**Hand-over after the visit to the robot-learning laboratory**

They want a dual-arm research humanoid: an upper body on a stand, with a turning waist, a moving head, two arms and a two-fingered hand on each. They ask for 15 driven axes besides the fingers: one in the waist, two in the neck, six in each arm. It will learn table tasks such as pouring, passing and carrying trays, with people close by. Other laboratories are interested, so plan for 20 a year. This is a premium product; function comes before price.

**What it must do**
- Hold 2 kg in each hand, out to 600 mm from the shoulder, for hours a day in a normal indoor laboratory.
- Move a stretched-out hand at 1 m/s.
- Grip objects 25 to 80 mm across.
- Turn to tables on either side, at least 90° each way, with the stand fixed.
- Look down at least 60°, judge depth on the table, and see what is between its fingers.
- After a stop or a power cut, no arm may sink. After a stop, nothing gripped may fall.

**What it must fit**
- The stand has four M8 threads, 154 mm apart front to back and 374 mm across.
- A camera frame leaves 1,100 mm above the stand, wherever the head looks with the arms down. With its arms hanging, the robot may be 700 mm wide.
- Two people lift it on: 26 kg at most.
- Their own tools must fit in place of our hands, on ISO 9409-1-31.5-4-M5.
- The control cabinet exists and connects by one plug. It gives 36 V DC, 600 W for motion, which the stop button cuts, and 24 V, 10 A, which stays on after a stop and is battery-buffered. Commands for the 15 axes come over CAN; serial and USB ports are free, on the same plug.

The designer's answer:

**1. What 2 kg at arm's length asks of each joint**

I choose 250 mm from shoulder to elbow and 235 mm from elbow to wrist. With the hand turned outward, the grip lies 220 mm beyond the wrist. Stretched, that is about 706 mm, so at 600 mm the arm can still choose its angle.

The shoulder pitch sets the scale. The load gives 19.6 N × 0.706 m = 13.8 N m. The arm beyond that axis is about 4 kg with its centre 0.32 m out, another 12.6 N m. Together that is about 26.5 N m. Link masses are estimates, so these loads are too.

Joint torque is motor torque × reduction × 0.7 for losses; at the elbow the gear's 14 N m rating is the limit.

| Joint | Motor | Reduction | Load, N m | Rated / peak, N m | Brake holds, N m |
|---|---|---|---|---|---|
| Shoulder yaw | 80 W | 120 | 7 | 10.9 / 21 | 17 |
| Shoulder pitch | 80 W | 300 | 26.5 | 27.3 / 52 | 42 |
| Elbow | 80 W | 160 | 14 | 14 / 28 | 22 |
| Forearm roll | 45 W | 100 | 5.4 | 5.5 / 10 | 8 |
| Wrist pitch | 35 W | 150 | 5.4 | 5.8 / 11 | 9 |
| Hand roll | 25 W | 100 | 1.9 | 2.8 / 5 | 6 |
| Waist | 80 W | 250 | no gravity load | 22.8 / 43 | none |
| Neck, both | 35 W | 100 | under 1 | 3.9 / 7 | none |

Larger motors would give more margin, but each joint carries everything outboard of it. Margins when holding are thin and stay open until the links are weighed; peak torque serves to accelerate.

**2. Shoulders that leave room for the chest**

A motor in line with the pitch axis would be simplest. The 80 W motor gives only 0.13 × 120 × 0.7 = 10.9 N m that way. It would also reach 104 mm inward from a yaw axis that stands 145 mm from the robot's middle, and sweep through the electronics. So the motor lies beside the gear, 50 mm above the axis, and a 2.5:1 belt supplies the missing torque.

Belts serve the waist, elbow, wrist pitch and hand roll too. Yaw, forearm roll and neck have room in line and are driven directly.

The yaw axis is canted 15°. With upright axes and the forearms forward, the elbows would be 240 mm from the middle. Canted, they are at 145 + 95 cos 15° − 250 sin 15° = 172 mm, which suits two hands on one object. The price is the yaw load: 26.5 × sin 15° = 7 N m.

**3. One gear head, fifteen times**

Planetary gearboxes cost less but have play, and 0.1° at the shoulder is 1.2 mm at the grip. I use strain wave component sets: eight of size 11, two of 14, four of 17 and one of 20.

- A turned 6061 housing holds a crossed roller bearing under a ring nut with a lip seal. The hub passes through the bearing and is screwed to the flexspline.
- A ground shim stands 0.02 mm above the hub's shoulder, so the screws clamp the bearing's inner ring.
- Hubs are C45. Size 11 is hard-anodised 7075, because three of them hang beyond each elbow.
- A flag ring covers half a turn. The home switch, set 0.5 mm away, therefore tells which side of home the joint is on.
- A pin lets the housing go on one way only.

**4. A waist that carries both arms**

Both arms forward and loaded put 2 × 26.5 = 53 N m on the waist. A ball bearing in the top of the drum stands 79 mm above the gear's bearing, so the couple is about 53 / 0.079 = 670 N at each. The drum has 0.15 mm of play in its groove. The bearing centres it before its screws are tightened, so the two bearings do not fight.

The column is a 6061 tube, 60 outside and 48 inside. Under 53 N m it tilts 53,000 × 279 / (69,000 × 376,000) = 0.0006 rad, or 0.4 mm at the hands.

**5. Cables that wind instead of slip**

The waist trunk is 16 mm thick. The size 20 gear's bore is also 16 mm, and the hub's spigot fills it. A slip ring would carry power, CAN and USB through sliding contacts for a joint that turns only ±163°. So the trunk coils round the column: 2.67 turns at 56 mm radius wind down to 56 × 2.67 / 3.12 = 48 mm, three cable diameters.

The shoulder pitch and forearm roll have coils as well. The shoulder yaw, elbow and wrist pitch have clipped loops.

**6. What happens when the 36 V goes**

Spring-applied brakes on all six axes of each arm hold more than the loads above. At shoulder pitch and elbow, brakes of 0.1 N m would leave a margin of only 13%. Both need 1.5 × 26.5 / 300 = 0.133 N m, so the arms' 80 W motors have brakes of 0.14. Scaled up from the wrist pitch's, a brake of that diameter can give 0.06 × (30 / 22)³ = 0.15 N m.

With only gear friction and shorted windings at the hand roll, a loaded hand could tip. So it has the wrist pitch's brake, 0.06 × 100 = 6 N m. Its motor may be no longer than the neck's, 56 mm, because the hand turns only 1.5 mm from the motor's hood. The brake therefore takes 9 mm of the winding's 33, which leaves 0.055 × 24 / 33 = 0.04 N m, or 2.8 N m at the hand against a load of 1.9. The fingers run on 12 V made from the buffered 24 V, so they keep their grip.

**7. Hands for bottles and trays**

Each finger has two servo joints. The pads stay parallel from 19 to 102 mm apart. The root servo's lasting 1.8 N m over 70.5 mm gives 25 N at the pad. Two pads at a friction of 0.8 hold 40 N against 19.6 N; at 0.5 the factor falls to 1.3. A friction grip should have 2, so the pads need a rubber that keeps 0.8 when wet, to be found by test. One finger under the whole load needs 19.6 × 0.0705 = 1.4 N m, also within its rating.

A camera sits between the fingers. Two more in the head, 124 mm apart, give depth.

**8. Making twenty a year**

- **Milled:** base plate, yoke, neck and arm links. Each upper arm is a channel with 4 mm walls; its ribs take the screws of guard, cover and cable clip. Shoulder and elbow brackets are 7075, the others 6061.
- **Turned:** gear housings, ring nuts, hubs, input shafts, waist shaft, drum, column and shoulder tubes.
- **Laser-cut 5052, bent where needed:** trays, feet, side boxes, shoulder guards and finger links. The gear heads' shims, flag rings and clamp rings are laser-cut steel.
- **Printed PA12:** chest shells (3 mm walls), head shells (2.5 mm) and arm covers (1.5 mm). Moulds would not pay for 20 sets, and printing allows the vents' inward lips and the deep screw wells.
- **Bought:** motors, gear sets, bearings, seals, belts, pulleys, servos, cameras, fan, converter and USB hub.
- **Boards:** five three-axis drivers and one distribution board on two chest trays, and a lamp board in the front shell.

**9. Assembly and service**

1. Build each gear head on the bench.
2. Fit the waist drive to the base plate, then shaft, drum, upper bearing, drum screws, rails, feet, panels and side boxes.
3. Add the column, the coil seat, and the yoke with both yaw drives.
4. Add the shoulders, trays, neck and head; dress the chest cables and close the shells.
5. Build the arms outward, each link screwed to the hub before it. The upper arm is the exception: it goes on the shoulder tube. Clip cables with the joints centred.

To bolt the robot down, take off the side boxes, two M3 screws each; the M8 holes lie beneath. With its covers off and its lead unplugged and unclipped, a hand leaves by four M5 screws.

**10. Check against the brief**

- **2 kg at 600 mm:** to be tested. Shoulder pitch has 3% in hand at full stretch, forearm roll under 2%; the elbow has none with the forearm level. If the links outweigh the estimate, these drives must grow, the elbow's gear first.
- **1 m/s:** met by calculation. It needs 81°/s at the shoulder, about 4,050 rpm at the motor, rated 5,900. The permitted 130°/s needs 6,500 rpm and is for lighter loads.
- **Objects 25 to 80 mm:** met, 19 to 102 mm.
- **Waist 90° each way:** met, 163°.
- **Looking down 60°:** met; the tilt reaches 70°, where the small gap to the chest's wings is to be tested with the head turned fully aside. The end stop comes 3° later; if the shells touch first, stop or wings must move. Depth and grip views: the cameras are there; accuracy to be tested.
- **No sinking arm:** met by calculation on all six axes; the forearm roll's brake has the least in hand, 48%.
- **Grip kept after a stop:** met while the 24 V lasts; missed for slippery objects until tests find a rubber that keeps 0.8 when wet.
- **Height 1,100 mm:** met, about 957 mm at the worst head tilt.
- **Width 700 mm:** met, about 610 mm over the shoulder guards, with the elbows bent to keep the hands off the base.
- **26 kg:** not shown yet; 23 kg is an estimate. The parts' masses have to be added up from the model, and the robot is to be weighed; any excess must come off base plate, rails and drum.
- **Stand, tool flange, CAN:** met; the feet's holes lie 154 by 374 mm apart, and the flange has four M5 on 31.5 mm round a 20 mm pilot. Fingers and cameras use the serial and USB ports.
- **Single plug:** one M23 socket carries everything; whether the cabinet's plug fits it must be asked of the laboratory.
- **24 V, 10 A:** met; the fingers' converter takes 96 / 24 = 4 A plus losses, logic, fan and lamps 2 A, the cameras 4 W.
- **600 W:** to be tested. All motors at rated output would deliver 840 W, so the controller has to limit them together.
- **Hours of daily use:** to be tested, for motor heat under the covers and flexing of the coiled leads; gear life at these loads has to be calculated.
- **People close by:** to be tested; the belts are covered, but the arms have no contact sensors. So the drivers must back an arm off when motor current shows a contact, which is still to be programmed, and force tests to ISO/TS 15066 will set its speed near people, perhaps below 1 m/s.
- **Cost:** not costed.

Other trade-offs:
- Incremental encoders need a homing move after power-up.
- Shoulder yaw, shoulder pitch and elbow rely on the controller at the ends of their range. The size 14 and 17 gear heads need mechanical stops too, strong enough to halt a loaded arm at full speed, and that need is missed. Where the stops can sit, and what buffer takes up the swing, has to be worked out.
- The right shoulder's cable arch has little room; its length is to be tested.
- The head's leads hang free behind the neck, and the cameras' lead behind the column too; they can snag, and need a guide or cover that isn't drawn yet.

The model that follows has neither these end stops, nor a guide or cover for the head's leads, nor a pad rubber proven when wet. All three have to be in, and tested along with the brakes and the contact response, before release.

design.py (build123d, millimetres) builds the pieces and their assembly, and ends with product, the parts list, where each made piece names the folder of its shop programs. Its other words: bodies: what moves as one, the first standing still; joins: how the copies of a body hold; joints: a tree, each at 0 in the pose drawn; couples: gears, screws, belts and cables; cables: drawn only; order: each copy with the way it comes from, and how far; show: about six seconds of the product at work; stands: false if it is held, hung or bolted down; mounted: what a wall, door or bench holds; yearly: how many are made in a year; spec: the ratings, loads, sizes and flows of such a product; drives: what moves each axis; tools: tool points with their payload. Part 1 of 4:

FILE: design.py
"""Dual-arm research humanoid with 15 axes: waist, two in the neck, six in each arm, and two hands of two fingers.

Each link has a frame of its own with X forward, Y to the robot's left and Z up when its joint is at zero.
Both arms take the same pieces, but for the upper arms and the elbow brackets, which are left and right.
"""
import contextlib
import functools
import math
from dataclasses import dataclass, replace

from build123d import *


# ---- Skeleton
WAIST_Z = 185  # top of the waist drum above the stand
SHOULDER_Z, SHOULDER_Y, CANT = 573, 145, 15
NECK_Z = 755
UPPER_ARM, ARM_OUT, ELBOW_OFFSET = 250, 95, 30
FOREARM, WRIST, FLANGE = 235, 90, 47
POSE = {"waist": 0, "neck pan": 67, "neck tilt": 46,
        "left": (58, -14, -75, 96, -49, -19), "right": (3, 10, -85, -96, -53, 39)}  # A1 to A6
FINGER_POSE = {"left": (-14, 30), "right": (-14, 30)}  # root and tip joint, positive closes

# ---- Screws and holes
PITCH = {2: 0.4, 2.5: 0.45, 3: 0.5, 4: 0.7, 5: 0.8, 8: 1.25}
CLEARANCE = {2: 2.4, 2.5: 2.9, 3: 3.4, 4: 4.5, 5: 5.5, 8: 9}
HEAD = {2: 3.8, 2.5: 4.5, 3: 5.5, 4: 7, 5: 8.5, 8: 13}
KEY = {2: 1.5, 2.5: 2, 3: 2.5, 4: 3, 5: 4, 8: 6}
COUNTERBORE = {2: 4.4, 2.5: 5, 3: 6.5, 4: 8, 5: 10}
DRILL_POINT = 140
LEAD_IN = 0.4
PILOT_PLAY, LINK_PLAY = 0.02, 0.1  # comes off the shaft at each pilot; at one that enters a link's milled recess


# ---- Drives
@dataclass(frozen=True)
class Gear:
    """A strain wave set with its output bearing. z = 0 is the circular spline's seat; the output lies below, the input above."""
    size: str
    family: str  # sets of one family share hub, nut, rings, bearing and seal
    ratio: int
    rated: float  # permissible average torque, N m
    peak: float
    od: float  # circular spline: diameter, width, bolt circle, screws
    width: float
    pcd: float
    count: int
    screw: float
    pd: float  # flexspline: pitch diameter, depth of the cup, boss, bore, bolt circle, screws
    cup: float
    boss: float
    bore: float
    cup_pcd: float
    cup_count: int
    cup_screw: tuple
    plug_d: float  # wave generator: its hub, and how far that stands above the spline
    plug_h: float
    bearing: tuple  # bore, outside, width
    flange: float  # output hub: flange, bolt circle, screws
    link_pcd: float
    link_screw: tuple
    seal: float  # outside of the lip seal
    nut: float  # thread of the ring nut
    room: float  # bore round the cup
    barrel: float  # outside of the housing
    grams: tuple  # circular spline, flexspline, wave generator, outer ring, inner ring
    link_count: int = 6  # one dowel, and screws
    dog: float = 0  # height of the end stop on the housing's rim
    grooves: tuple = ()  # round the housing, below the seat
    open_nut: bool = False  # the home switch's nut lies on a flat across the housing

    @property
    def shoulder(self):  # down to the output bearing
        return self.cup + FLAG_T + SHIM_T

    @property
    def mouth(self):  # down to the housing's end
        return self.shoulder + self.bearing[2] + NUT_T

    @property
    def out(self):  # down to the hub's face
        return self.mouth + HUB_PROUD

    @property
    def face(self):  # up to the inner face of the link's plate
        return self.width - PILOT

    @property
    def top(self):  # up to the outer face of a plate that carries an input shaft
        return self.width + self.plug_h + 2 * INPUT_INNER - 0.4

    @property
    def grip(self):  # of the screws that hold the next link
        return self.link_screw[1] - self.link_screw[0] - 1

    @property
    def key_flat(self):  # from the axis to the flat on the hub's spigot, which clocks the flag ring
        return 0.4 * self.bore


G11 = Gear("11", "11", 100, 8.9, 11, 40, 5, 35, 6, 2.5, 27.94, 17.2, 17.8, 6, 12, 6, (3, 12), 12.5, 3.6, (20, 36, 8), 25, 18, (3, 8), 32, 40, 30, 46, (25, 10, 15, 23.6, 16.4), dog=2.8, grooves=(24,))
G14 = Gear("14", "14", 100, 14, 36, 50, 6, 44, 6, 3, 35.56, 18.5, 23, 11, 17, 6, (4, 12), 14.6, 4, (25, 41, 8), 30, 22, (4, 10), 37, 45, 38, 54, (45, 18, 27, 29, 21), grooves=(11, 18))
G17 = Gear("17", "17", 120, 39, 54, 60, 6.5, 54, 12, 3, 43.18, 21.4, 27.2, 10, 19, 6, (5, 14), 18.8, 4.6, (30, 55, 10), 37, 27, (4, 10), 47, 58, 46, 66, (75, 30, 45, 70.7, 49.3), link_count=8, grooves=(13, 24))
G17S = Gear("17 short", "17", 120, 27, 37, 60, 5, 54, 12, 3, 43.18, 12, 27.2, 10, 19, 6, (5, 14), 18.8, 4.6, (30, 55, 10), 37, 27, (4, 10), 47, 58, 46, 84, (55, 20, 35, 70.7, 49.3), link_count=8, open_nut=True)
G20 = Gear("20", "20", 100, 49, 82, 70, 7.5, 62, 12, 3, 50.8, 21.3, 32, 16, 24, 8, (5, 16), 20.9, 4.7, (40, 65, 10), 50, 34, (5, 12), 58, 68, 54, 76, (140, 55, 85, 92.7, 67.3), dog=4.8)
FLAG_T, SHIM_T, CLAMP_T, NUT_T, NUT_PITCH, SEAL_T, HUB_PROUD = 2, 0.8, 2, 5, 0.75, 4, 3
SHIM_PROUD = 0.02  # of the hub's shoulder
DOG_HALF, OVERRUN = 6, 3  # degrees: half the width of an end stop, and from the end of a range to the stop
DOG_PLAY, TRACK_R = 0.2, 2.6  # under the stop, and the corners of the track that it runs in
PILOT, SEAM = 2, 0.5  # depth of the links' recesses; gap at seams
GROOVE_W, GROOVE_DEPTH = 1, 0.8
SPLINE_HEAD = 14  # the circular spline's screws bear this far above its seat
SHAFT_D, SHAFT_FLAT, SHAFT_HEAD = 5, 0.5, (8, 1.2)
INPUT_OD, INPUT_B, INPUT_INNER, INPUT_FLANGE = 13, 4, 4.8, (15, 1)  # flanged ball bearing F695 with a wide inner ring
INPUT_SEAT, INPUT_PROUD = INPUT_OD - 0.01, INPUT_FLANGE[1] + (INPUT_INNER - INPUT_B) / 2
SWITCH_D, SWITCH_L, SWITCH_PROUD, SWITCH_GAP = 3, 12, 0.1, 0.5  # the gap to the flag is set by the thread
LONG_SWITCH_L, LOCK_NUT_T, LOCK_NUT_WELL, STOPPER_L = 22, 1.5, 9, 4
CLOCK_PIN_L, CLOCK_PIN_SEAT, CLOCK_PIN_HOLE, CLOCK_PIN_PLAY = {2.5: 12, 3: 14}, 3, 7, 0.1  # by diameter; depth in the link and in the housing
EFFICIENCY, OVERLOAD = 0.7, 1.9  # of gear and belt; peak current of a driver over the rated current


@dataclass(frozen=True)
class Motor:
    """A brushless servo motor with its encoder. Its face lies on z = 0 and its shaft points up."""
    d: float
    length: float
    watts: int
    torque: float  # N m
    rpm: int
    pcd: float
    screw: float
    pilot: float
    grams: tuple
    brake: float = 0  # N m that its spring-applied brake holds
    carries: Gear = None  # the gear whose wave generator sits on its shaft, between a shoulder and an end screw
    plate: float = SPLINE_HEAD  # from that gear's seat up to the motor's face
    short: bool = False  # the winding makes room for the brake

    @property
    def size(self):
        return f"{self.d}" + " short" * self.short + " braked" * bool(self.brake) + " stepped" * bool(self.carries)


M30 = Motor(30, 72, 80, 0.13, 5900, 22, 3, 14, (205, 55))
M30B = Motor(30, 76, 80, 0.13, 5900, 22, 3, 14, (228, 58), brake=0.14)  # holds 42 N m at the shoulder and 22 at the elbow, before the gears' drag
M30BS = replace(M30B, carries=G17S, plate=16)  # holds 17 N m at the shoulder's yaw
M25BS = Motor(25, 65, 45, 0.078, 5500, 17, 2.5, 10, (131, 34), brake=0.08, carries=G11)  # holds 8 N m at the forearm's roll
M22 = Motor(22, 56, 35, 0.055, 6000, 17, 2.5, 10, (90, 25))
M22B = replace(M22, length=65, grams=(103, 27), brake=0.06)  # holds 9 N m at the wrist's pitch
M22B56 = replace(M22, watts=25, torque=0.04, grams=(90, 21), brake=0.06, short=True)  # holds 6 N m at the hand's roll
M22S = replace(M22, carries=G11)
SHAFT_STEP_D, SHAFT_SHORT, END_SCREW, END_WASHER = 7, 0.3, (2.5, 6), (8, 0.8)  # a stepped shaft ends short of the wave generator's face, so that the screw clamps it
TIE_W, TIE_T, TIE_AT = 3.6, 1.2, 20  # round each shoulder's motor, so far from its end
PLUG, PLUG_TURN = (10, 6, 8.5), 120
MOTOR_SHAFT, ENCODER_L, BRAKE_L, MOTOR_WEB, MOTOR_SLIDE = 20, 13, 9, 6, 2.4
MOTOR_SCREW_TURN = 60  # no screw lies under the belt
BELT_PITCH, BELT_W, BELT_BACK, BELT_LAND, MOTOR_TEETH = 2, 6, 0.376, 0.254, 20
BELT_TOOTH = ((0.216, 0.706), (0.481, 0.471), (0.68, 0))
PULLEY_L, PULLEY_FACE, PULLEY_RIM, PULLEY_LIFT = 13, 7, 0.8, INPUT_PROUD
PULLEY_HUB, PULLEY_SCREW, MOTOR_PULLEY_HUB, MOTOR_PULLEY_SCREW = 14, (3, 5), 12, (3, 4)


@dataclass(frozen=True)
class Drive:
    """Gear, motor and, where the motor lies beside the axis (toward +x), the teeth of the large pulley and of the belt."""
    gear: Gear
    motor: Motor
    teeth: int = 0
    belt: int = 0
    head: float = SPLINE_HEAD

    @property
    def top(self):  # outer face of the link's plate
        return self.gear.top if self.belt else self.motor.plate

    @property
    def span(self):  # between the pulleys
        b = BELT_PITCH * (self.belt - (self.teeth + MOTOR_TEETH) / 2)
        return (b + math.sqrt(b * b - 8 * ((self.teeth - MOTOR_TEETH) * BELT_PITCH / math.tau) ** 2)) / 4

    @property
    def ratio(self):
        return self.gear.ratio * (self.teeth / MOTOR_TEETH if self.belt else 1)


WAIST_DRIVE = Drive(G20, M30, 50, 116)
A1_DRIVE = Drive(G17S, M30BS, head=10)
A2_DRIVE = Drive(G17, M30B, 50, 86)
A3_DRIVE = Drive(G14, M30B, 32, 76)
A4_DRIVE = Drive(G11, M25BS)
A5_DRIVE = Drive(G11, M22B, 30, 70)
A6_DRIVE = Drive(G11, M22B56, 20, 56)
NECK_DRIVE = Drive(G11, M22S)  # pan and tilt
PAN_CLOCK, A1_CLOCK, A2_CLOCK, A3_CLOCK = -120, 180, 60, 120  # the turn of a gear head on its seat; a pin in each link sets it

# ---- Base
BASE_FRONT, BASE_REAR, BASE_HALF, BASE_H, BASE_T = 108, -212, 113, 66, 8
NOTCH_X, NOTCH_HALF = -118, 86
RAIL_T, FOOT_T, PANEL_T = 12, 8, 3
RAIL_SCREWS_X = (85, 10, -90, -160)
PANEL_SCREWS_Z, REAR_SCREWS_Y = (18, 48), (-60, 0, 60)
SOCKET_Z, SOCKET_D, SOCKET_HOLES = 22, 23, 26
WINDOW = (164, 24, 23)  # in the front panel: width, height, centre above the stand
BOX_X, BOX_L, BOX_W, BOX_H, BOX_T = -27, 206, 90, 46, 1.5
BOX_SCREW_Z, STRAP_W, STRAP_T, STRAP_SCREWS = 38, 20, 3, 150
UNIT, UNIT_SCREWS = (80, 44, 22), 92  # converter and hub in the side boxes
STAND_Y, STAND_SPAN = 187, 154  # M8 into the stand
HANDLE_D, HANDLE_X, HANDLE_Z, LUG_T, LUG_SCREWS = 12, -262, 62, 3, ((-200, 44), (-180, 32))
DRUM_D, DRUM_WALL, DRUM_PCD = 122, 8, 114
DRUM_PLAY = 0.15  # in its recess: the steady bearing centres the drum before its screws are tightened
WAIST_STEM, WAIST_COLLAR = 58, 8  # diameter, and the thickness of the collar with the end stop
WAIST_COVER, WAIST_COVER_SCREWS = ((0, 27), (80, 17)), (42, 17.5)
STEADY = (80, 100, 10)  # ball bearing in the top of the drum
EARTH_SCREW = (-52, -62)  # in the top of the base plate
BASE_CABLE_HOLE, SWITCH_HOLE = (0, -80, 28), (48, 0, 6)  # x, y, diameter
DRUM_CLIP_TURN, DRUM_CLIPS = -109, ((106, 197), (162, 42))  # hold the trunk below its coil: degrees round the drum; z and lean
COIL_SEAT, COIL_SEAT_SCREWS, COIL_SEAT_FLOOR = ((120, 6), (94, 14), (89, 14)), 108, 2.5  # diameters and heights on the drum, bolt circle
COLUMN_D, COLUMN_BORE, COLUMN_PCD, COLUMN_TOP = 60, 48, 70, 464
COLUMN_FOOT, COLUMN_HEAD, COLUMN_FLARE, COLUMN_PILOTS = (86, 8), (80, 12), 24, (50, 56)

# ---- Chest
YOKE_HALF, YOKE_TOP, YOKE_FLOOR, YOKE_SADDLE, YOKE_END = 38, 512, 476, 44, 33
TRAY_T, TRAY_HALF, TRAY_LOW = 4, 66, 482
TRAY_SCREWS, DECK_SCREWS_Y = ((58, 490), (58, 504)), (-36, 36)
TRAY_WINDOWS = ((526, 60, 24), (556, 60, 16), (644, 70, 40))  # z, width, height
TRAY_CLIPS, CLIP_TAB, CLIP_W, CLIP_T = ((-60, 516), (60, 626)), 7, 10, 1.2  # hold the trunk and an arm's bundle
ARCH_LIFT, ARCH_LEAN = 30, {1: 0, -1: 10}  # an arm's clip stands off its tray, and the right one leans inward, to widen the arch to the shoulder
DECK_HALF, COLLAR_SCREWS_Y = 48, 32
BOARD, BOARD_HOLES, BOARD_T, BOARD_LIFT = (100, 66), (92, 58), 1.6, 6
AXIS_SOCKETS, SUPPLY_SOCKET, AUX_SOCKET, SOCKET_H = ((36, 19), (36, 0), (36, -19)), (-42, -6.5), (-42, 14), 7  # on a driver board
BOARD_Z, INNER_BOARD_Z = (566, 636), 600
BUS_BOARD, BUS_HOLES, BUS_Z = (100, 44), (76, 36), 542  # the distribution board, inside the front tray
BUS_INLET, BUS_LOGIC_INLET, BUS_SOCKETS = (-27, 0), (-42, 0), [(-12 + 13 * k, 0) for k in range(5)]  # on it
BUS_PEG_D, BUS_PEGS = 3, (6.17, -3.175)  # the two pegs of a Mega-Fit header, from its middle
FAN, FAN_T, FAN_HOLES, FAN_Z, FAN_GUARD_T = 40, 10, 32, 590, 2
CHEST_WALL, CHEST_FRONT, CHEST_ROUND = 3, 93, 8
SHELL_TURN = 45  # the shells lie across the printer's chamber
# Outlines of a half shell at each depth x, from the top round the wing and the hip to the chin: (y, z)
CHEST = {
    0: ((80, 704), (100, 712), (180, 694), (202, 680), (215, 657), (116, 640), (96, 553), (164, 484), (134, 453), (92, 437), (46, 458)),
    28: ((80, 704), (100, 712), (178, 695), (199, 680), (211, 658), (116, 640), (96, 553), (161, 487), (131, 456), (91, 440), (46, 460)),
    55: ((80, 704), (100, 711), (158, 698), (171, 683), (177, 654), (115, 641), (95, 554), (143, 505), (124, 467), (90, 449), (45, 467)),
    78: ((79, 700), (95, 711), (121, 700), (128, 683), (131, 650), (110, 642), (91, 556), (109, 534), (99, 494), (78, 481), (46, 490)),
    89: ((74, 696), (88, 707), (100, 698), (104, 681), (105, 657), (98, 642), (83, 558), (87, 540), (82, 514), (69, 501), (46, 505)),
    93: ((67, 692), (79, 700), (86, 692), (89, 678), (89, 660), (86, 642), (73, 560), (74, 542), (72, 522), (66, 507), (46, 510)),
}
REAR_WING = {55: ((170, 696), (189, 681), (198, 656)), 78: ((134, 697), (145, 682), (150, 652))}  # the wing is fuller at the back
ARM_OPENING = ((82, 548), (104, 650), (230, 668), (230, 556), (106, 548))  # seen from the front: (y, z)
ARM_OPENING_PLAN = ((66, 0), (64, 108), (30, 180), (8, 205))  # seen from above: (x, y)
HIP_OPENING = (58, 104, 482)  # half depth, half width, top
COLLAR_HALF, COLLAR_X, COLLAR_Z, COLLAR_RING, COLLAR_TOP = 72, 46, 703, 86, 720
COLLAR_HOLES = (-24, 58, 16)  # x, y, diameter
SHELL_SCREWS = ((57, 676, 17), (57, 528, 10))  # y, z and the width of the recess
SHELL_STANDOFF, MOUTH = 40, 1.2  # the bevel at the mouths of the recesses
SCOOP = ((76, 693, 16), (97, 705, 10), (101, 722, 0))  # the ledge below the collar, seen from the front: y, z, radius
SCOOP_X, SCOOP_BACK = 82, (68, 12)  # the foot of its back wall; x and rise of that wall's top
VENT_L, VENT_W, VENT_Z, VENT_STEP, VENTS = 126, 11, 610, 21, 3
STRIP_L, STRIP_W, STRIP_Z, LAMP_STEP, LAMPS = 82, 16, 665, 21, 4
LAMP_BOARD, LAMP_SCREWS, LAMP_BOARD_TOP, LAMP_SCREW_Z, LAMP_BOARD_X, LAMP_SOCKET = (100, 22), 92, 9, -9, 80, (0, -7)

# ---- Head, in the frame of the neck's tilt. Rows: z, front, rear, half width
HEAD_LOWER = ((50, 53, -120, 90), (59, 63, -137, 99), (80, 76, -156, 109), (108, 84, -168, 115))
HEAD_UPPER = ((108, 84, -168, 115), (116, 77, -165, 108), (123, 65, -158, 96), (128, 53, -150, 83))
HEAD_PANEL = ((128, 50, -147, 80), (130, 48, -145, 78), (132, 34, -131, 64))
HEAD_WIDEST, HEAD_NOSE, HEAD_TAIL, HEAD_WALL = 0.7, (0.65, 0.65), (0.3, 0.85, 0.45), 2.5  # where the plan is widest, and how full its ends are
FACE_X, REAR_SEAM_X = 0, -78
HEAD_LINES = ((66, 0), (98, -15))  # grooves round the sides and the back: z, and x of their front end
HEAD_SCREWS, PANEL_SCREW_X, PANEL_PEG_X = ((-17, 95), (-98, 80)), -10, -133
CROWN_WELL, PANEL_WELL = 11, 12
CROWN_SEAT = 8
EYE_Y, EYE_SIZE, EYE_FLOOR, CAMERA_X = 62, (50, 28), 41, 8
CAMERA, LENS = 30, (16, 22)
NECK_FOOT, NECK_SEAT = 31, -10  # down to the pan hub's face; across to the tilt gear's seat
HEAD_SHELF, BAR_Z, BAR_T = (-62, -18, 30), 56.5, 4  # x from, x to, half width; camera bar
HEAD_CABLE_X, HEAD_CABLE_D, LEAD_HOLE = -74, 14, 14  # a motor's plug passes its lead's hole
BAR_SCREWS, FACE_SCREWS = ((-54, 18), (-26, 18)), (18, 38)

# ---- Arm
A1_FACE, A2_SEAT, A4_SEAT, A5_SEAT = 43, -13.5, 111, 10  # from each link's origin to the yaw hub's face and to the gears' seats
SHOULDER_CLIP = (37, 19)  # from the pitch axis toward its motor, and to each side
SHOULDER_CLIP_LEAN, SHOULDER_CLIP_LIFT = 30, {1: ARCH_LIFT, -1: 0}  # it leans along the barrel; the left one stands off, away from its tray's clip
TUBE_D, TUBE_BORE, TUBE_PCD, TUBE_COLLAR = 50, 35, 42.5, (62, 18)
BEAM_IN, BEAM_OUT, BEAM_HALF, BEAM_WALL, BEAM_END, BEAM_STEP = 100, 128, 22, 4, 29, 72
BELT_LEAN = 30  # the elbow's motor lies above and behind its axis, and the beam runs to it
BEAM_RIBS, BEAM_CLIP_Z, RIB_T = (-65, -150), -108, 12
CHEEK_T, ELBOW_CLIP_Z, FOREARM_CLIP_Z, WRIST_CLIP_Z = 11, -72, -157, -84  # the elbow's side plate, and the cable clips
ELBOW_CLIP_LEAN, FOREARM_CLIP_LEAN, WRIST_CLIP_LEAN = 15, 70, 15  # they steer the bundle round the elbow, through the coil and over the belt cover
LOOP_LIFT = 6  # the clips at both ends of the forearm's coil stand off
GUARD_T, GUARD_BEND_Z, GUARD_ANGLE, GUARD_FOOT = 4, -42, 14, (36, 22)
GUARD = ((22, 0), (34, 38), (18, 88))  # half width along the tongue
FOREARM_HALF = 24
FOREARM_POCKET, WRIST_FLARE = (-165, 23, 18, 12), (-36, 2.5)  # they spare the elbow: z, width, height, depth; z from which the cheek's flare is so thin
COVER_WALL, COVER_H, COVER_SEAT = 1.5, 17.5, 4
UPPER_COVER = ((-53, 72, 28), (-82, 75, 27), (-112, 76, 27), (-144, 73, 28), (-176, 74, 27))  # z, inner y, half width
FOREARM_SLEEVE = ((-34, 23, 24, 20), (-58, 26, 27, 21), (-82, 28, 29, 24), (-107, 29, 29, 28), (-135, 29, 29, 28))  # z, half depth, outer y, corner
SKIRT_Y = -6  # below the elbow bracket the sleeve is a half shell, which keeps the cable's coil off the home switch
SLEEVE_SCREWS = (17.5, -80)
A2_COVER, A2_COVER_SCREWS = ((0, 31), (50, 17)), (28, 17)  # circles from the axis toward the motor: distance, radius
A3_COVER, A3_COVER_SCREWS, A3_FENCE = ((-52, 12), (10, 33), (62, 21)), (28, 16), -22
A5_COVER, A5_COVER_SCREWS = ((0, 20), (59, 26)), (24, 14.5)
A6_COVER, A6_COVER_SCREWS = ((0, 22), (34, 17)), (24, 13)
MOTOR_BOX, MOTOR_BOX_SCREWS = (28, -47, -155, -210), (17, -166)  # half width, y of its top, z of its ends
WRIST_OVERRUN, WRIST_STOP_R = 2, 24  # degrees from the end of the pitch's range to its stop; the tips of the shoulders that meet it
HOOD, HOOD_SCREWS = (-57.5, -41, -78, 22), (16, -48)  # x of its end, z of its sides, half width

# ---- Hand: X along the hand from the hub's face, Z toward the fingers
TOOL_D, TOOL_PCD, TOOL_PILOT, TOOL_SCREW = 40, 31.5, 20, 5  # ISO 9409-1-31.5-4-M5: four M5, a pin of 5 and a pilot of 20 H7
TOOL_L, TOOL_COLLAR = 11, 4
PALM_T, PALM_DECK, PALM_HALF, PALM_END = 5, (-6.5, -1.5), 17, 130
HAND = ((12, 34, 23), (26, 46, 23), (131, 46, 23), (153, 38, 23), (160, 32, 18))  # x, half width, half thickness
HAND_SCREWS, PALM_CLIP_X = ((65, 12), (99, -12)), 55
FINGER_X, FINGER_Z, FINGER_L, TIP_L = (44, 120), 29, 42, 42
GRIP_X = sum(FINGER_X) / 2
PALM_WINDOWS = ((26, 12, 20), (108, 10, 20))  # x, length, width
HAND_CABLE = (29, 12)  # x and diameter of the hole in the back
HAND_CAMERA = (20, 12, 10)  # between the fingers: side, height, lens
SERVO, SERVO_NOSE, SERVO_HALF, HORN_D, HORN_PCD, SERVO_SCREWS, SERVO_TAIL_SCREWS = (20, 25, 36), 9.5, 15.5, 14, 9, (14.5, 22.5), 16
ROOT_SERVO_L = 40  # a low-profile standard case
SERVO_LEAD_X, FINGER_LEAD_Z = -9, (-5, 34)  # the lead from servo to servo leaves their sides, clear of the cheeks
ROOT_TORQUE, TIP_TORQUE = (1.8, 5), (0.75, 2.1)  # N m, lasting and at stall
FINGER_T, FINGER_R, ROOT_WEB, TIP_WEB, WEB_FROM, PAD_T = 1.5, 8, 12, 11, 15, 3

# ---- Cables
MAIN_D, HAND_D, SUPPLY_D, CAMERA_D, MOTOR_D, THIN_D = 8, 6, 6, 5, 4, 2  # leads: to the distribution board, a hand, a driver board, cameras, a motor, a switch
# Each bundle is as thick as its leads lie, with a sleeve of 0.3:
TRUNK_D = 16  # the main lead, two hands' leads, the waist's motor and switch: 14.7
ARM_D = 14  # from the chest to the shoulder; a hand's lead, five motors and five switches: 13.4
UPPER_ARM_D = 13  # on to the elbow; a hand's lead, four motors and four switches: 12.3
FOREARM_D = 11  # on to the wrist; a hand's lead, two motors and two switches: 10.3, and 10 with one of each
WAIST_COIL_R, SHOULDER_COIL_R, FOREARM_COIL_R = 56, 46, 38  # wound up to the end of the range they keep three diameters: 48, 40 and 35

LIMITS = {"waist": ((-163, 163), 130), "neck pan": ((-70, 70), 150), "neck tilt": ((-20, 70), 300),
          "shoulder yaw": ((-88, 88), 170), "shoulder pitch": ((-140, 60), 130), "elbow": ((-158, 0), 220),
          "forearm roll": ((-105, 165), 300), "wrist pitch": ((-100, 100), 220), "hand roll": ((-163, 163), 300),
          "root": ((-40, 45), 300), "tip": ((-20, 75), 300)}
ROLL_MIDDLE = sum(LIMITS["forearm roll"][0]) / 2  # the forearm's housing is turned so far, so that one frame has the stops of both arms


# ======== Frames and features
X, Y, Z = Vector(1, 0, 0), Vector(0, 1, 0), Vector(0, 0, 1)
LOW = (Align.CENTER, Align.CENTER, Align.MIN)
OVER = Rot(180, 0, 0)
HERE = Location()
PIECES, MAKERS, HOLES = {}, {}, {}
_open = []


def frame(origin, up, right=None):
    """A frame at origin whose z points along up."""
    return Plane(origin=origin, z_dir=up, x_dir=right or (Y if abs(Vector(up).X) > 0.9 else X)).location


def ring(place, pcd, count, z=0.0, start=0.0):
    """Frames evenly spaced on a bolt circle."""
    return [place * Rot(0, 0, start + 360 * k / count) * Pos(pcd / 2, 0, z) for k in range(count)]


def sunk(places, depth):
    return [p * Pos(0, 0, -depth) for p in places]


def point(place, *xyz):
    return [round(v, 4) for v in (place * Pos(*xyz) if xyz else place).position]


def way(place, direction=Z):
    return [round(v, 6) for v in (place * Pos(direction)).position - place.position]


def piece(name, **entry):
    """Enters a piece in the parts list, builds it once, and keeps the section, holes and threads that it was given."""
    def enter(build):
        @functools.cache
        def make():
            _open.append([])
            part = build()
            HOLES[name] = _open.pop()
            threads = [dict(male=h.get("male", False), d=h["d"], pitch=h["pitch"], to=h["end"], **{"from": h["at"]}) for h in HOLES[name] if "pitch" in h]
            if threads:
                PIECES[name]["threads"] = threads
            return part
        make.piece = name
        PIECES[name], MAKERS[name] = entry, make
        return make
    return enter


def made(name, material, finish):
    return piece(name, folder=name.lower().replace(" ", "_"), material=material, finish=finish)


def holes_of(make):
    make()
    return HOLES[make.piece]


def note(kind, place, d, depth, **more):
    _open[-1].append(dict(kind=kind, at=point(place), end=point(place, 0, 0, -depth), along=way(place, -Z), d=d, depth=depth, **more))


def disc(place, d, z0, z1, mode=Mode.ADD):
    """A cylinder about the z axis of place, or of each of several."""
    with Locations(*[p * Pos(0, 0, min(z0, z1)) for p in (place if isinstance(place, list) else [place])]):
        Cylinder(d / 2, abs(z1 - z0), align=LOW, mode=mode)


def bore(place, d, z0, z1):
    disc(place, d, z0, z1, Mode.SUBTRACT)


def block(xs, ys, zs, mode=Mode.ADD, place=HERE):
    with Locations(place * Pos(min(xs), min(ys), min(zs))):
        Box(abs(xs[1] - xs[0]), abs(ys[1] - ys[0]), abs(zs[1] - zs[0]), align=Align.MIN, mode=mode)


def both(half):
    return -half, half


def drill_point(places, d, depth):
    tip = d / 2 / math.tan(math.radians(DRILL_POINT / 2))
    with Locations(*[p * Pos(0, 0, -depth) * OVER for p in places]):
        Cone(d / 2, 0, tip, align=LOW, mode=Mode.SUBTRACT)


def drill(places, d, depth, kind="drill"):
    """Through holes down the z axis of each place; kind "ream" for a dowel, "counterbore" for a flat floor."""
    bore(places, d, 0, -depth)
    for p in places:
        note(kind, p, d, depth, through=kind != "counterbore")


def counterbore(places, screw, depth):
    drill(places, COUNTERBORE[screw], depth, "counterbore")


def tap(places, d, depth, through=False):
    """Threaded holes; a blind one is drilled two pitches deeper than its thread."""
    core, deep = d - PITCH[d], depth + 2 * PITCH[d]
    bore(places, d, 0, -depth)
    if not through:
        bore(places, core, 0, -deep)
        drill_point(places, core, deep)
    for p in places:
        note("tap", p, d, depth, pitch=PITCH[d], through=through, core=core, deep=depth if through else deep)


def dowel_hole(place, d, depth):
    """A blind reamed hole, drilled 0.2 smaller and 0.6 deeper."""
    bore(place, d, 0, -depth)
    bore(place, d - 0.2, 0, -depth - 0.6)
    drill_point([place], d - 0.2, depth + 0.6)
    note("ream", place, d, depth, through=False, deep=depth + 0.6)


def thread(place, d, pitch, length, male=False):
    note("thread", place, d, length, pitch=pitch, male=male)


def turned(points, place=HERE):
    """The half section of a turned piece from its corners (diameter, z), to be revolved."""
    _open[-1].append(dict(kind="section", corners=points))
    with BuildSketch(Plane(place * Plane.XZ.location)) as section:
        with BuildLine():
            Polyline(*[(d / 2, z) for d, z in points], close=True)
        make_face()
    return section.sketch


def outline(place, corners, z=0.0):
    """A sketch through corners (x, y) or (x, y, radius)."""
    with BuildSketch(Plane(place * Pos(0, 0, z))) as shape:
        with BuildLine():
            Polyline(*[c[:2] for c in corners], close=True)
        make_face()
        for c in corners:
            if len(c) > 2 and c[2]:
                fillet(shape.vertices().sort_by_distance((*c[:2], 0))[0], c[2])
    return shape.sketch


def lobes(place, circles, z=0.0, inset=0.0):
    """A sketch drawn tight round circles (x, radius) that lie in a row along x."""
    circles = sorted((x, r - inset) for x, r in circles)
    lean = [math.asin((a[1] - b[1]) / (b[0] - a[0])) for a, b in zip(circles, circles[1:])]
    rim = lambda c, t, side=1: (c[0] + c[1] * math.sin(t), side * c[1] * math.cos(t))
    with BuildSketch(Plane(place * Pos(0, 0, z))) as shape:
        with BuildLine():
            ThreePointArc(rim(circles[0], lean[0]), rim(circles[0], -math.pi / 2), rim(circles[0], lean[0], -1))
            ThreePointArc(rim(circles[-1], lean[-1]), rim(circles[-1], math.pi / 2), rim(circles[-1], lean[-1], -1))
            for side in (1, -1):
                for a, b, t in zip(circles, circles[1:], lean):
                    Line(rim(a, t, side), rim(b, t, side))
                for c, s, t in zip(circles[1:], lean, lean[1:]):
                    ThreePointArc(rim(c, s, side), rim(c, (s + t) / 2, side), rim(c, t, side))
        make_face()
    return shape.sketch


def slots(places, width, travel):
    """A sketch of slots along each place's x."""
    faces = []
    for p in places:
        with BuildSketch(Plane(p)) as slot:
            SlotCenterToCenter(travel, width)
        faces += slot.sketch.faces()
    return faces


def sector(place, inner, outer, half, radius=0.0):
    """A sketch of the part of a ring that lies within half degrees of +x."""
    at = lambda r, turn: (r * math.cos(math.radians(turn)), r * math.sin(math.radians(turn)))
    with BuildSketch(Plane(place)) as shape:
        with BuildLine():
            for r, turn in zip((inner, outer), both(half)):
                ThreePointArc(at(r, -half), at(r, 0), at(r, half))
                Line(at(inner, turn), at(outer, turn))
        make_face()
        if radius:
            fillet(shape.vertices(), radius)
    return shape.sketch


def rounded(place, width, height, radius):
    with BuildSketch(Plane(place)) as shape:
        RectangleRounded(width, height, radius)
    return shape.sketch


def rise(sketch, place, amount, mode=Mode.ADD):
    """Extrudes a sketch along the z of place."""
    extrude(sketch, amount=amount, dir=Plane(place).z_dir, mode=mode)


ALU, STRONG, SHEET = "aluminium 6061-T6", "aluminium 7075-T6", "aluminium 5052-H32"
STEEL, SHIM, STAINLESS, NYLON = "steel C45", "steel DC01", "stainless steel 303", "PA12"
BLACK, GREY, MATT, RED, SILVER = "#1b1b1d anodised", "#4e5154 paint", "#222226 plastic", "#a3200f paint", "#626467 paint"


# ======== Standard parts
def fastener(name, bought, build, **entry):
    if name not in PIECES:
        piece(name, bought=bought, **entry)(build)
    return name


def socket(z, across, depth):
    with BuildSketch(Plane.XY.offset(z)) as hexagon:
        RegularPolygon(across / 2, 6, major_radius=False)
    extrude(hexagon.sketch, amount=-depth, mode=Mode.SUBTRACT)


def cap_screw(d, length):
    def build():
        with BuildPart() as screw:
            revolve(turned([(0, -length), (0.76 * d, -length), (d, 0.12 * d - length), (d, 0), (HEAD[d], 0), (HEAD[d], 0.9 * d), (HEAD[d] - 0.2 * d, d), (0, d)]), Axis.Z)
            socket(d, KEY[d], 0.55 * d)
        return screw.part
    return fastener(f"Cap screw M{d}x{length}", f"ISO4762 M{d}x{length}", build, finish="blackened steel")  # grade 12.9


def button_screw(d, length):
    def build():
        with BuildPart() as screw:
            revolve(turned([(0, -length), (0.76 * d, -length), (d, 0.12 * d - length), (d, 0), (1.9 * d, 0), (1.9 * d, 0.08 * d), (1.5 * d, 0.35 * d), (0.9 * d, 0.55 * d), (0, 0.55 * d)]), Axis.Z)
            socket(0.55 * d, 0.65 * d, 0.35 * d)
        return screw.part
    return fastener(f"Button screw M{d}x{length}", f"ISO7380 M{d}x{length}", build, finish="stainless steel")


def tapping_screw(d, length):
    def build():
        with BuildPart() as screw:
            revolve(turned([(0, -length), (0.2 * d, -length), (d, 0.8 * d - length), (d, 0), (1.9 * d, 0), (1.9 * d, 0.48 * d), (1.3 * d, 0.83 * d), (0, 0.83 * d)]), Axis.Z)
            for turn in (0, 90):
                block(both(0.45 * d), both(0.1 * d), (0.4 * d, d), Mode.SUBTRACT, Rot(0, 0, turn))
        return screw.part
    return fastener(f"Tapping screw {d}x{length}", f"TAPPING {d}x{length}", build)


def set_screw(d, length):
    def build():
        with BuildPart() as screw:
            revolve(turned([(0, -length), (0.76 * d, -length), (d, 0.12 * d - length), (d, 0), (0, 0)]), Axis.Z)
            socket(0, d / 2, 0.5 * d)
        return screw.part
    return fastener(f"Set screw M{d}x{length}", f"ISO4026 M{d}x{length}", build)


def dowel(d, length=0):
    length = length or 2 * d

    def build():
        with BuildPart() as pin:
            disc(HERE, d, 0, length)
            chamfer(pin.edges().filter_by(GeomType.CIRCLE), 0.1 * d)
        return pin.part
    return fastener(f"Dowel {d}x{length}", f"ISO2338 {d}x{length}", build)


@piece("End screw", bought="socket cap screw M{} x {} with a captive washer {} x {}".format(*END_SCREW, *END_WASHER), material="steel", finish="blackened steel", grams=0.7)
def make_end_screw():
    (d, length), (washer, t) = END_SCREW, END_WASHER
    tip = t - length
    with BuildPart() as screw:
        revolve(turned([(0, tip), (0.76 * d, tip), (d, tip + 0.12 * d), (d, 0), (washer, 0), (washer, t), (HEAD[d], t), (HEAD[d], t + d), (0, t + d)]), Axis.Z)
        socket(t + d, KEY[d], 0.55 * d)
        thread(HERE, d, PITCH[d], -tip, male=True)
    return screw.part


def standoff(length):
    stud, relief, deep = 6, 0.75, 4.5 if length < 10 else 6

    def build():
        with BuildPart() as post:
            disc(HERE, 1.18 * HEAD[3], 0, length)
            chamfer(post.edges().filter_by(GeomType.CIRCLE), 0.08 * HEAD[3])
            with BuildSketch():
                RegularPolygon(HEAD[3] / 2, 6, major_radius=False, rotation=30)
            extrude(amount=length, mode=Mode.INTERSECT)
            bore(HERE, 3, length, length - deep)
            disc(HERE, 3 - 1.3 * PITCH[3], 0, -relief)
            disc(HERE, 3, -relief, -stud)
            chamfer(post.edges().group_by(Axis.Z)[0], 0.6 * PITCH[3])
            thread(Pos(0, 0, -relief), 3, PITCH[3], stud - relief, male=True)
            thread(Pos(0, 0, length), 3, PITCH[3], deep)
        return post.part
    return fastener(f"Standoff M3x{length}", f"male-female hexagon standoff M3 x {length} + {stud}, 5.5 across flats, steel", build, material="steel", finish="zinc steel", grams=round(0.2 * length, 1))


@piece("Lock nut M3", bought="ISO4035 M3")
def make_lock_nut():
    with BuildPart() as nut:
        disc(HERE, 1.16 * HEAD[3], 0, LOCK_NUT_T)
        chamfer(nut.edges().filter_by(GeomType.CIRCLE), 0.33)
        with BuildSketch():
            RegularPolygon(HEAD[3] / 2, 6, major_radius=False)
        extrude(amount=LOCK_NUT_T, mode=Mode.INTERSECT)
        bore(HERE, 3, 0, LOCK_NUT_T)
    return nut.part


def stopper(hole):
    """A soft cone that is squeezed 15% at its outer end."""
    def build():
        with BuildPart() as cone:
            revolve(turned([(0, -STOPPER_L), (hole - 0.4, -STOPPER_L), (hole / 0.9, 1 - STOPPER_L), (hole / 0.85, 0), (0, 0)]), Axis.Z)
        return cone.part
    return fastener(f"Stopper {hole}", f"silicone stopper for a {hole} mm hole", build, material="silicone", finish="black rubber", grams=0.05)


def cable_clip(d):
    """The screw's hole lies at the origin, and the loop runs along y."""
    def build():
        loop = clip_loop(d) * frame((0, 0, 0), Y)
        with BuildPart() as clip:
            disc(loop, d + 2 * CLIP_T, *both(CLIP_W / 2))
            block((loop.position.X, CLIP_W / 2), both(CLIP_W / 2), (0, 2 * CLIP_T))
            bore(loop, d, *both(CLIP_W / 2))
            bore(HERE, CLEARANCE[3], 0, 2 * CLIP_T)
        return clip.part
    return fastener(f"Cable clip {d}", f"P clip for {d} mm cable, for M3, nylon", build, material="PA6", finish="black plastic", grams=round(d / 11, 1))


def clip_loop(d):
    return Pos(-d / 2 - CLIP_TAB, 0, d / 2 + CLIP_T)


@piece("Cable tie", bought=f"cable tie {TIE_W} x 140, nylon, 180 N", material="PA6", finish="black plastic", grams=0.6, flexible=True)
def make_cable_tie():
    """Drawn tight round the shoulder's motor, with its head toward +x."""
    r = A2_DRIVE.motor.d / 2
    with BuildPart() as tie:
        disc(HERE, 2 * (r + TIE_T), *both(TIE_W / 2))
        block((r, r + 4.5), both(3), both(TIE_W / 2 + 1.2))
        bore(HERE, 2 * r - 0.04, *both(TIE_W))
    return tie.part


def cable_bush(hole, wall):
    def build():
        d, way_in, deep = hole + 0.08, hole - 4, -wall - 1
        with BuildPart() as bush:
            revolve(turned([(way_in, 1), (way_in + 1, 1.5), (d + 3, 1.5), (d + 3, 0), (d, 0), (d, deep + 1), (d - 1, deep), (way_in + 1, deep), (way_in, deep + 0.5)]), Axis.Z)
        return bush.part
    return fastener(f"Cable bush {hole}", f"push-in cable bush for a {hole} mm hole, nylon", build, material="PA6", finish="black plastic", grams=round(hole * wall / 140, 1))


@piece("Insert M3", bought="INSERT M3x4")
def make_insert():
    with BuildPart() as insert:
        disc(HERE, 4, 0, -4)
        bore(HERE, 3, 0, -4)
    return insert.part


# ======== Bought parts of the drives
def radial(z, d, turn=0.0):
    """A frame on the outside of a round of diameter d, looking outward along +y."""
    return Rot(0, 0, turn) * frame((0, d / 2, z), Y)


def set_screw_size(hub):
    """Thread and length of a set screw that stays inside a hub of that diameter."""
    return (2, 4) if hub < 14 else (3, 5)


def enter_gear(g):
    reducer = f"strain wave reducer, cup component set {g.size}, {g.ratio} to 1, {g.rated} N m average, {g.peak} N m peak"
    wall = 0.012 * g.pd

    @piece(f"Circular spline {g.size}", bought=reducer, material="cast iron", finish="grey steel", grams=g.grams[0])
    def make_circular_spline():
        with BuildPart() as spline:
            disc(HERE, g.od, 0, g.width)
            chamfer(spline.edges().filter_by(GeomType.CIRCLE), LEAD_IN)
            bore(HERE, 1.002 * g.pd, 0, g.width)  # the fine teeth are drawn as smooth faces
            bore(spline_screws(g, 0), CLEARANCE[g.screw], 0, g.width)
            bore(clock_pin(g), g.screw + CLOCK_PIN_PLAY, 0, g.width)
        return spline.part

    @piece(f"Flexspline {g.size}", bought=reducer, material="alloy steel", finish="bright steel", grams=g.grams[1])
    def make_flexspline():
        d, low, web = 0.993 * g.pd, -g.cup, 1 - g.cup
        with BuildPart() as cup:
            revolve(turned([(g.bore, low), (g.boss, low), (g.boss, web), (d - 8 * wall, web), (d - wall, web + 3.5 * wall), (d - wall, -wall), (d, 0), (d, g.width),
                            (d - 3 * wall, g.width), (d - 3 * wall, web + 4 * wall), (d - 9 * wall, web + wall), (g.boss, web + wall), (g.boss, low + boss_t(g)), (g.bore, low + boss_t(g))]), Axis.Z)
            bore(cup_screws(g), CLEARANCE[g.cup_screw[0]], low, 0)
        return cup.part

    @piece(f"Wave generator {g.size}", bought=reducer, material="bearing steel", finish="bright steel", grams=g.grams[2])
    def make_wave_generator():
        d, w, high = 0.95 * g.pd, g.width - 0.3, g.width + g.plug_h
        with BuildPart() as plug:
            revolve(turned([(SHAFT_D, 0), (d, 0), (d, w), (0.92 * d, w), (0.92 * d, w / 2), (0.8 * d, w / 2), (0.8 * d, w), (g.plug_d, w), (g.plug_d, high), (SHAFT_D, high)]), Axis.Z)
            tap([radial(plug_screw_z(g), g.plug_d)], set_screw_size(g.plug_d)[0], g.plug_d / 2 - 1.5, through=True)
        return plug.part


def enter_bearing(g):
    d, od, b = g.bearing
    name, mid, v = f"crossed roller bearing {d} x {od} x {b}, split outer ring", (d + od) / 2 - 0.3, 0.26 * b

    @piece(f"Bearing {g.family} outer ring", bought=name, material="bearing steel", finish="ground steel", grams=g.grams[3])
    def make_outer_ring():
        with BuildPart() as outer:
            revolve(turned([(mid + 0.5, 0), (od - 0.8, 0), (od, 0.4), (od, b - 0.4), (od - 0.8, b), (mid + 0.5, b), (mid + 0.5, b / 2 + v), (mid + 0.5 + 2 * v, b / 2), (mid + 0.5, b / 2 - v)]), Axis.Z)
        return outer.part

    @piece(f"Bearing {g.family} inner ring", bought=name, material="bearing steel", finish="ground steel", grams=g.grams[4])
    def make_inner_ring():
        with BuildPart() as inner:  # the row of crossed rollers is drawn as one ridge
            revolve(turned([(d + 1, 0), (mid - 0.5, 0), (mid - 0.5, b / 2 - v), (mid, b / 2 - v), (mid + 2 * v, b / 2), (mid, b / 2 + v), (mid - 0.5, b / 2 + v), (mid - 0.5, b), (d + 1, b), (d, b - 0.5), (d, 0.5)]), Axis.Z)
        return inner.part

    @piece(f"Lip seal {g.family}", bought=f"rotary shaft seal {g.flange} x {g.seal} x {SEAL_T}, NBR", material="rubber NBR", finish="black rubber", grams=round(g.seal / 16, 1))
    def make_lip_seal():
        lip = g.flange - LINK_PLAY - 0.3
        with BuildPart() as seal:
            revolve(turned([(g.seal, 0), (g.seal, SEAL_T), (g.seal - 2, SEAL_T), (g.seal - 2, 1), (g.flange + 2.4, 1), (g.flange + 1.4, 3), (lip, 2.6), (g.flange + 1, 0)]), Axis.Z)
        return seal.part


def enter_motor(m):
    name = f"brushless servo motor {m.d} x {m.length} with open-collector encoder and Hall sensors, 36 V, {m.watts} W, {m.torque} N m at {m.rpm} rpm, 8000 rpm at most"
    name += f", with spring-applied brake {m.brake} N m, 36 V, 3 W" * bool(m.brake)
    name += f", shaft with a shoulder and an M{END_SCREW[0]} hole in its end" * bool(m.carries)
    core, rear = 0.5 * m.d, ENCODER_L + BRAKE_L * bool(m.brake) - m.length

    @piece(f"Motor {m.size}", bought=name, material="steel", finish="stainless steel", grams=m.grams[0])
    def make_motor():
        with BuildPart() as can:
            revolve(turned([(SHAFT_D + 0.06, 1), (m.pilot, 1), (m.pilot, 0), (m.d - 1, 0), (m.d, -0.5), (m.d, rear + 1), (m.d - 1.6, rear + 1), (m.d - 1.6, rear), (m.d, rear), (m.d, 1 - m.length), (m.d - 2, -m.length),
                            (0, -m.length), (0, rear - 6), (SHAFT_D + 0.06, rear - 6), (SHAFT_D + 0.06, rear + 2), (core + 1, rear + 2), (core + 1, -8), (SHAFT_D + 0.06, -8)]), Axis.Z)
            tap(ring(HERE, m.pcd, 3, start=MOTOR_SCREW_TURN), m.screw, 5)
            with Locations(motor_socket(m)):  # socket for windings, encoder and brake
                Box(12, 8, 8)
            rise(plug_outline(motor_socket(m)), motor_socket(m), PLUG[2], Mode.SUBTRACT)
        return can.part

    @piece(f"Rotor {m.size}", bought=name, material="steel", finish="bright steel", grams=m.grams[1])
    def make_rotor():
        flat, end = (m.plate - m.carries.width - m.carries.plug_h, m.plate - SHAFT_SHORT) if m.carries else (4, MOTOR_SHAFT)
        with BuildPart() as rotor:
            disc(HERE, SHAFT_D, rear - 5.5, end)
            disc(HERE, core, rear + 2.1, -8.1)
            block(both(SHAFT_D), (SHAFT_D / 2 - SHAFT_FLAT, SHAFT_D), (flat, end), Mode.SUBTRACT)
            if m.carries:
                disc(HERE, SHAFT_STEP_D, 1.5, flat)
                tap([Pos(0, 0, end)], *END_SCREW)
        return rotor.part


def plug_outline(place):
    """One corner is cut off, so that the plug goes in one way only."""
    x, y = PLUG[0] / 2, PLUG[1] / 2
    return outline(place, [(-x, -y), (x, -y), (x, y - 1.5), (x - 1.5, y), (-x, y)], 0.5)


@piece("Motor plug", bought="keyed plug with latch, 3 x 5 A and 10 signal contacts", material="PBT", finish="black plastic", grams=0.8)
def make_motor_plug():
    with BuildPart() as plug:
        rise(plug_outline(HERE), HERE, PLUG[2])
    return plug.part


def motor_socket(m):
    return frame((m.d / 2, 0, ENCODER_L / 2 - m.length), X)


def pitch_radius(teeth):
    return teeth * BELT_PITCH / math.tau


def pulley(teeth, hub_d, flanged):
    r, rim = pitch_radius(teeth) - BELT_LAND, PULLEY_FACE + 2 * PULLEY_RIM
    flank = [(r, -0.72), (r - 0.5, -0.58), (r - 0.76, -0.28), (r - 0.76, 0.28), (r - 0.5, 0.58), (r, 0.72)]
    corners = [(q * math.cos(a), q * math.sin(a)) for k in range(teeth) for q, u in flank for a in [math.tau * k / teeth + u / r]]
    with BuildPart() as wheel:
        rise(outline(HERE, corners), HERE, rim)
        if flanged:
            disc([HERE, Pos(0, 0, rim - PULLEY_RIM)], round(2 * r + 3.6), 0, PULLEY_RIM)
        disc(HERE, hub_d, rim, PULLEY_L)
        bore(HERE, SHAFT_D, 0, PULLEY_L)
        tap([radial(PULLEY_SCREW_Z, hub_d)], PULLEY_SCREW[0], hub_d / 2 - 1.5, through=True)
    return wheel.part


def enter_pulley(teeth):
    @piece(f"Pulley {teeth}", bought=f"short-hub toothed pulley, 2 mm pitch, {teeth} teeth, 13 long, bore 5", material="aluminium 6061", finish="aluminium", grams=round(teeth ** 2 / 140 + 2))
    def make_pulley():
        return pulley(teeth, PULLEY_HUB, True)


@piece("Motor pulley", bought=f"toothed pulley without flanges, 2 mm pitch, {MOTOR_TEETH} teeth, 13 long, bore 5", material="aluminium 6061", finish="aluminium", grams=3)
def make_motor_pulley():
    return pulley(MOTOR_TEETH, MOTOR_PULLEY_HUB, False)


PULLEY_SCREW_Z = (PULLEY_FACE + 2 * PULLEY_RIM + PULLEY_L) / 2


def belt_point(d, s, h):
    """The point that lies s along the belt, clockwise from the far side of the large pulley, and h outside its pitch line."""
    r1, r2 = pitch_radius(d.teeth), pitch_radius(MOTOR_TEETH)
    a = math.asin((r1 - r2) / d.span)
    wrap, run = r1 * (math.pi / 2 + a), d.span * math.cos(a)
    s %= d.belt * BELT_PITCH
    side = 1 if s <= d.belt * BELT_PITCH / 2 else -1
    s = min(s, d.belt * BELT_PITCH - s)
    if s < wrap:
        return -(r1 + h) * math.cos(s / r1), side * (r1 + h) * math.sin(s / r1)
    if s < wrap + run:
        return (r1 + h) * math.sin(a) + (s - wrap) * math.cos(a), side * ((r1 + h) * math.cos(a) - (s - wrap) * math.sin(a))
    t = math.pi / 2 - a - (s - wrap - run) / r2
    return d.span + (r2 + h) * math.cos(t), side * (r2 + h) * math.sin(t)

def enter_belt(d):
    @piece(f"Belt {d.belt * BELT_PITCH}", bought=f"timing belt round-tooth 2 mm, 6 wide, endless, {d.belt * BELT_PITCH} long, {d.belt} teeth", material="rubber", finish="black rubber", grams=round(d.belt / 65, 1), flexible=True)
    def make_belt():
        tooth = [(-u, depth) for u, depth in BELT_TOOTH[::-1]] + list(BELT_TOOTH)
        inside = [belt_point(d, k * BELT_PITCH + u, -BELT_LAND - depth) for k in range(d.belt) for u, depth in tooth]
        with BuildPart() as belt:
            rise(lobes(HERE, [(0, pitch_radius(d.teeth)), (d.span, pitch_radius(MOTOR_TEETH))], -BELT_W / 2, -BELT_BACK), HERE, BELT_W)
            rise(outline(HERE, inside, -BELT_W / 2), HERE, BELT_W, Mode.SUBTRACT)
        return belt.part


INPUT_BEARING = "flanged ball bearing F695, 5 x 13 x 4, sealed, wide inner ring, C 1080 N"


@piece("Input bearing outer ring", bought=INPUT_BEARING, material="bearing steel", finish="ground steel", grams=1.9)
def make_input_bearing_outer_ring():
    rim, t = INPUT_FLANGE
    with BuildPart() as outer:
        revolve(turned([(9.1, t), (rim, t), (rim, 0), (INPUT_OD, 0), (INPUT_OD, t - INPUT_B), (9.1, t - INPUT_B), (9.1, -2), (10.9, -1), (9.1, 0)]), Axis.Z)
    return outer.part


@piece("Input bearing inner ring", bought=INPUT_BEARING, material="bearing steel", finish="ground steel", grams=0.9)
def make_input_bearing_inner_ring():
    high, low = INPUT_PROUD, INPUT_PROUD - INPUT_INNER
    with BuildPart() as inner:  # the balls are drawn as one ridge
        revolve(turned([(SHAFT_D, high), (7.4, high), (7.4, 0), (9, 0), (10.8, -1), (9, -2), (7.4, -2), (7.4, low), (SHAFT_D, low)]), Axis.Z)
    return inner.part


HOME_SWITCH = "inductive home switch M3 x {}, range 0.8, 5 V, open collector, with three-core lead and keyed plug"


def home_switch(length=SWITCH_L):
    with BuildPart() as switch:
        disc(HERE, SWITCH_D, 0, length)
        thread(Pos(0, 0, length), SWITCH_D, PITCH[3], length, male=True)
    return switch.part


@piece("Long home switch", bought=HOME_SWITCH.format(LONG_SWITCH_L), material="stainless steel", finish="stainless steel", grams=0.9)
def make_long_home_switch():
    return home_switch(LONG_SWITCH_L)


@piece("Home switch", bought=HOME_SWITCH.format(SWITCH_L), material="stainless steel", finish="stainless steel", grams=0.5)
def make_home_switch():
    return home_switch()


@piece("Home switch with side lead", bought=HOME_SWITCH.format(SWITCH_L) + ", lead at right angles", material="stainless steel", finish="stainless steel", grams=0.5)
def make_home_switch_with_side_lead():
    return home_switch()


for gear in (G11, G14, G17, G17S, G20):
    enter_gear(gear)
for gear in (G11, G14, G17, G20):
    enter_bearing(gear)
for motor in (M22B56, M22B, M22S, M25BS, M30, M30B, M30BS):
    enter_motor(motor)
for count in (20, 30, 32, 50):
    enter_pulley(count)
for belted in (WAIST_DRIVE, A2_DRIVE, A3_DRIVE, A5_DRIVE, A6_DRIVE):
    enter_belt(belted)


# ======== Made parts of the gear heads
def boss_t(g):
    return round(0.084 * g.pd, 1)


def plug_screw_z(g):
    return g.width + g.plug_h / 2


def spline_screws(g, z, place=HERE):
    return ring(place, g.pcd, g.count, z, 180 / g.count)


def clock_pin(g, z=0.0, place=HERE):
    """Between two of the spline's screws, across from the home switch. It is too thick for a tapped hole, so the housing goes on one way only."""
    return place * Pos(g.pcd / 2, 0, z)


def cup_screws(g, z=0.0, place=HERE):
    return ring(place, g.cup_pcd, g.cup_count, z, 180 / g.cup_count)


def link_holes(g, place, z=0.0):
    """The places on the hub's bolt circle, looking away from the gear: the dowel's, then those of the screws."""
    return [p * OVER for p in ring(place, g.link_pcd, g.link_count, z)]


def switch_place(g, d):
    return radial(SHIM_T - g.shoulder + SWITCH_D / 2, d, 90)


def lock_nut_seat(g):
    """The diameter at which the home switch's nut lies."""
    return min(g.barrel - 1, g.room + 2 * (SWITCH_L - 3))


def housing(g):
    seat, end, rim, c = -g.shoulder - g.bearing[2] + 0.1, -g.mouth, g.face - SEAM, LEAD_IN
    slope = max(c, (g.barrel - g.nut) / 2 - 5)  # the wide yaw housing ends in a cone
    lip = [(g.barrel, end - g.dog), (g.nut + 2 * c, end - g.dog), (g.nut + 2 * c, end)] if g.dog else [(g.barrel, end + slope), (g.barrel - 2 * slope, end)]
    with BuildPart() as barrel:
        revolve(turned([(g.room, 0), (g.od, 0), (g.od, rim - c), (g.od + 2 * c, rim), (g.barrel - 2 * c, rim), (g.barrel, rim - c),
                        *lip, (g.nut, end), (g.nut, seat), (g.bearing[1] + 2 * c, seat), (g.bearing[1], seat + c),
                        (g.bearing[1], -g.shoulder), (g.room, -g.shoulder)]), Axis.Z)
        if g.dog:  # of the lip only the end stop is left, across from the home switch
            rise(sector(Pos(0, 0, end) * Rot(0, 0, 180), g.nut / 2 - 1, g.barrel / 2 + 1, 180 - DOG_HALF), HERE, -g.dog, Mode.SUBTRACT)
        for z in g.grooves:
            with BuildSketch(Plane.XZ), Locations((g.barrel / 2, -z)):
                Rectangle(2 * GROOVE_DEPTH, GROOVE_W)
            revolve(axis=Axis.Z, mode=Mode.SUBTRACT)
        thread(Pos(0, 0, end) * OVER, g.nut, NUT_PITCH, NUT_T - 1.2)
        tap(spline_screws(g, 0), g.screw, 7)
        drill([clock_pin(g)], g.screw + CLOCK_PIN_PLAY, CLOCK_PIN_HOLE, "counterbore")
        if g.open_nut:  # faces the inside of the chest, and leaves a spanner room all round
            block((-g.barrel, -lock_nut_seat(g) / 2), both(g.barrel), (end, rim), Mode.SUBTRACT)
        else:
            drill([switch_place(g, g.barrel)], LOCK_NUT_WELL, (g.barrel - lock_nut_seat(g)) / 2, "counterbore")
        tap([switch_place(g, lock_nut_seat(g))], SWITCH_D, (lock_nut_seat(g) - g.room) / 2 + 0.2, through=True)
    return barrel.part


def ring_nut(g):
    c = NUT_PITCH * 0.7
    with BuildPart() as nut:
        revolve(turned([(g.seal + 2 * LEAD_IN, 0), (g.nut - 2 * c, 0), (g.nut, c), (g.nut, NUT_T - c - 0.2), (g.nut - 2 * c, NUT_T - 0.2), (g.bearing[1] - 0.4, NUT_T - 0.2), (g.bearing[1] - 0.4, NUT_T), (g.seal, NUT_T), (g.seal, LEAD_IN)]), Axis.Z)
        thread(Pos(0, 0, NUT_T - 0.2), g.nut, NUT_PITCH, NUT_T - 0.2, male=True)
        drill(ring(OVER, (g.seal + g.nut) / 2 - 0.5, 2), 1.6, 2.5, "counterbore")  # for the pin spanner
    return nut.part


def hub_shoulder(g):
    return g.out - g.cup - FLAG_T - SHIM_PROUD


def hub(g):
    """z = 0 is the face that the next link sits on."""
    d, flange, spigot, c = g.bearing[0], g.flange - LINK_PLAY, g.bore - PILOT_PLAY, LEAD_IN
    low, high = NUT_T + HUB_PROUD, hub_shoulder(g)
    tip = g.out - g.cup + boss_t(g) - 0.3
    with BuildPart() as part:
        revolve(turned([(0, 0), (flange - 2 * c, 0), (flange, c), (flange, low), (d, low), (d, high - c), (d - 2 * c, high), (spigot, high), (spigot, tip - c), (spigot - 2 * c, tip), (0, tip)]), Axis.Z)
        block(both(g.bore), (g.key_flat, g.bore), (high, tip), Mode.SUBTRACT)
        pin, *screws = link_holes(g, HERE)
        size = g.link_screw[0]
        dowel_hole(pin, size, size + 0.5)
        tap(screws, size, size + 1 + 1.5 * PITCH[size])
        size, length = g.cup_screw
        tap(cup_screws(g, high), size, length - CLAMP_T - boss_t(g) - FLAG_T + 1.5 * PITCH[size] + 0.1)
    return part.part


def shim(g):
    """Lies on the bearing's inner ring, and keeps the flag off the outer one. It is ground to the measured bearing and hub, and stands SHIM_PROUD above the hub's shoulder."""
    with BuildPart() as washer:
        disc(HERE, g.bearing[0] + 4, 0, SHIM_T)
        bore(HERE, g.bearing[0] + 0.3, 0, SHIM_T)
    return washer.part


def flag_ring(g):
    """Clamps the bearing's inner ring and seats the flexspline, on ground faces. Half of its rim stands out, and tells the home switch which side of home the joint is on.
    The flat in its bore fits the hub one way only, with either face up."""
    small, large = g.bearing[0] + 4, g.room - 2 * (SWITCH_PROUD + SWITCH_GAP)
    with BuildPart() as flag:
        disc(HERE, large, 0, FLAG_T)
        with BuildSketch():
            Circle(large)
            Circle(small / 2, mode=Mode.SUBTRACT)
            with Locations((0, large)):
                Rectangle(2 * large, 2 * large, mode=Mode.SUBTRACT)
        extrude(amount=FLAG_T, mode=Mode.SUBTRACT)
        with BuildSketch():
            Circle(g.bore / 2 + 0.1)
            with Locations((0, g.key_flat + 0.1 + g.bore / 2)):
                Rectangle(2 * g.bore, g.bore, mode=Mode.SUBTRACT)
        extrude(amount=FLAG_T, mode=Mode.SUBTRACT)
        drill(cup_screws(g, FLAG_T), CLEARANCE[g.cup_screw[0]], FLAG_T)
    return flag.part
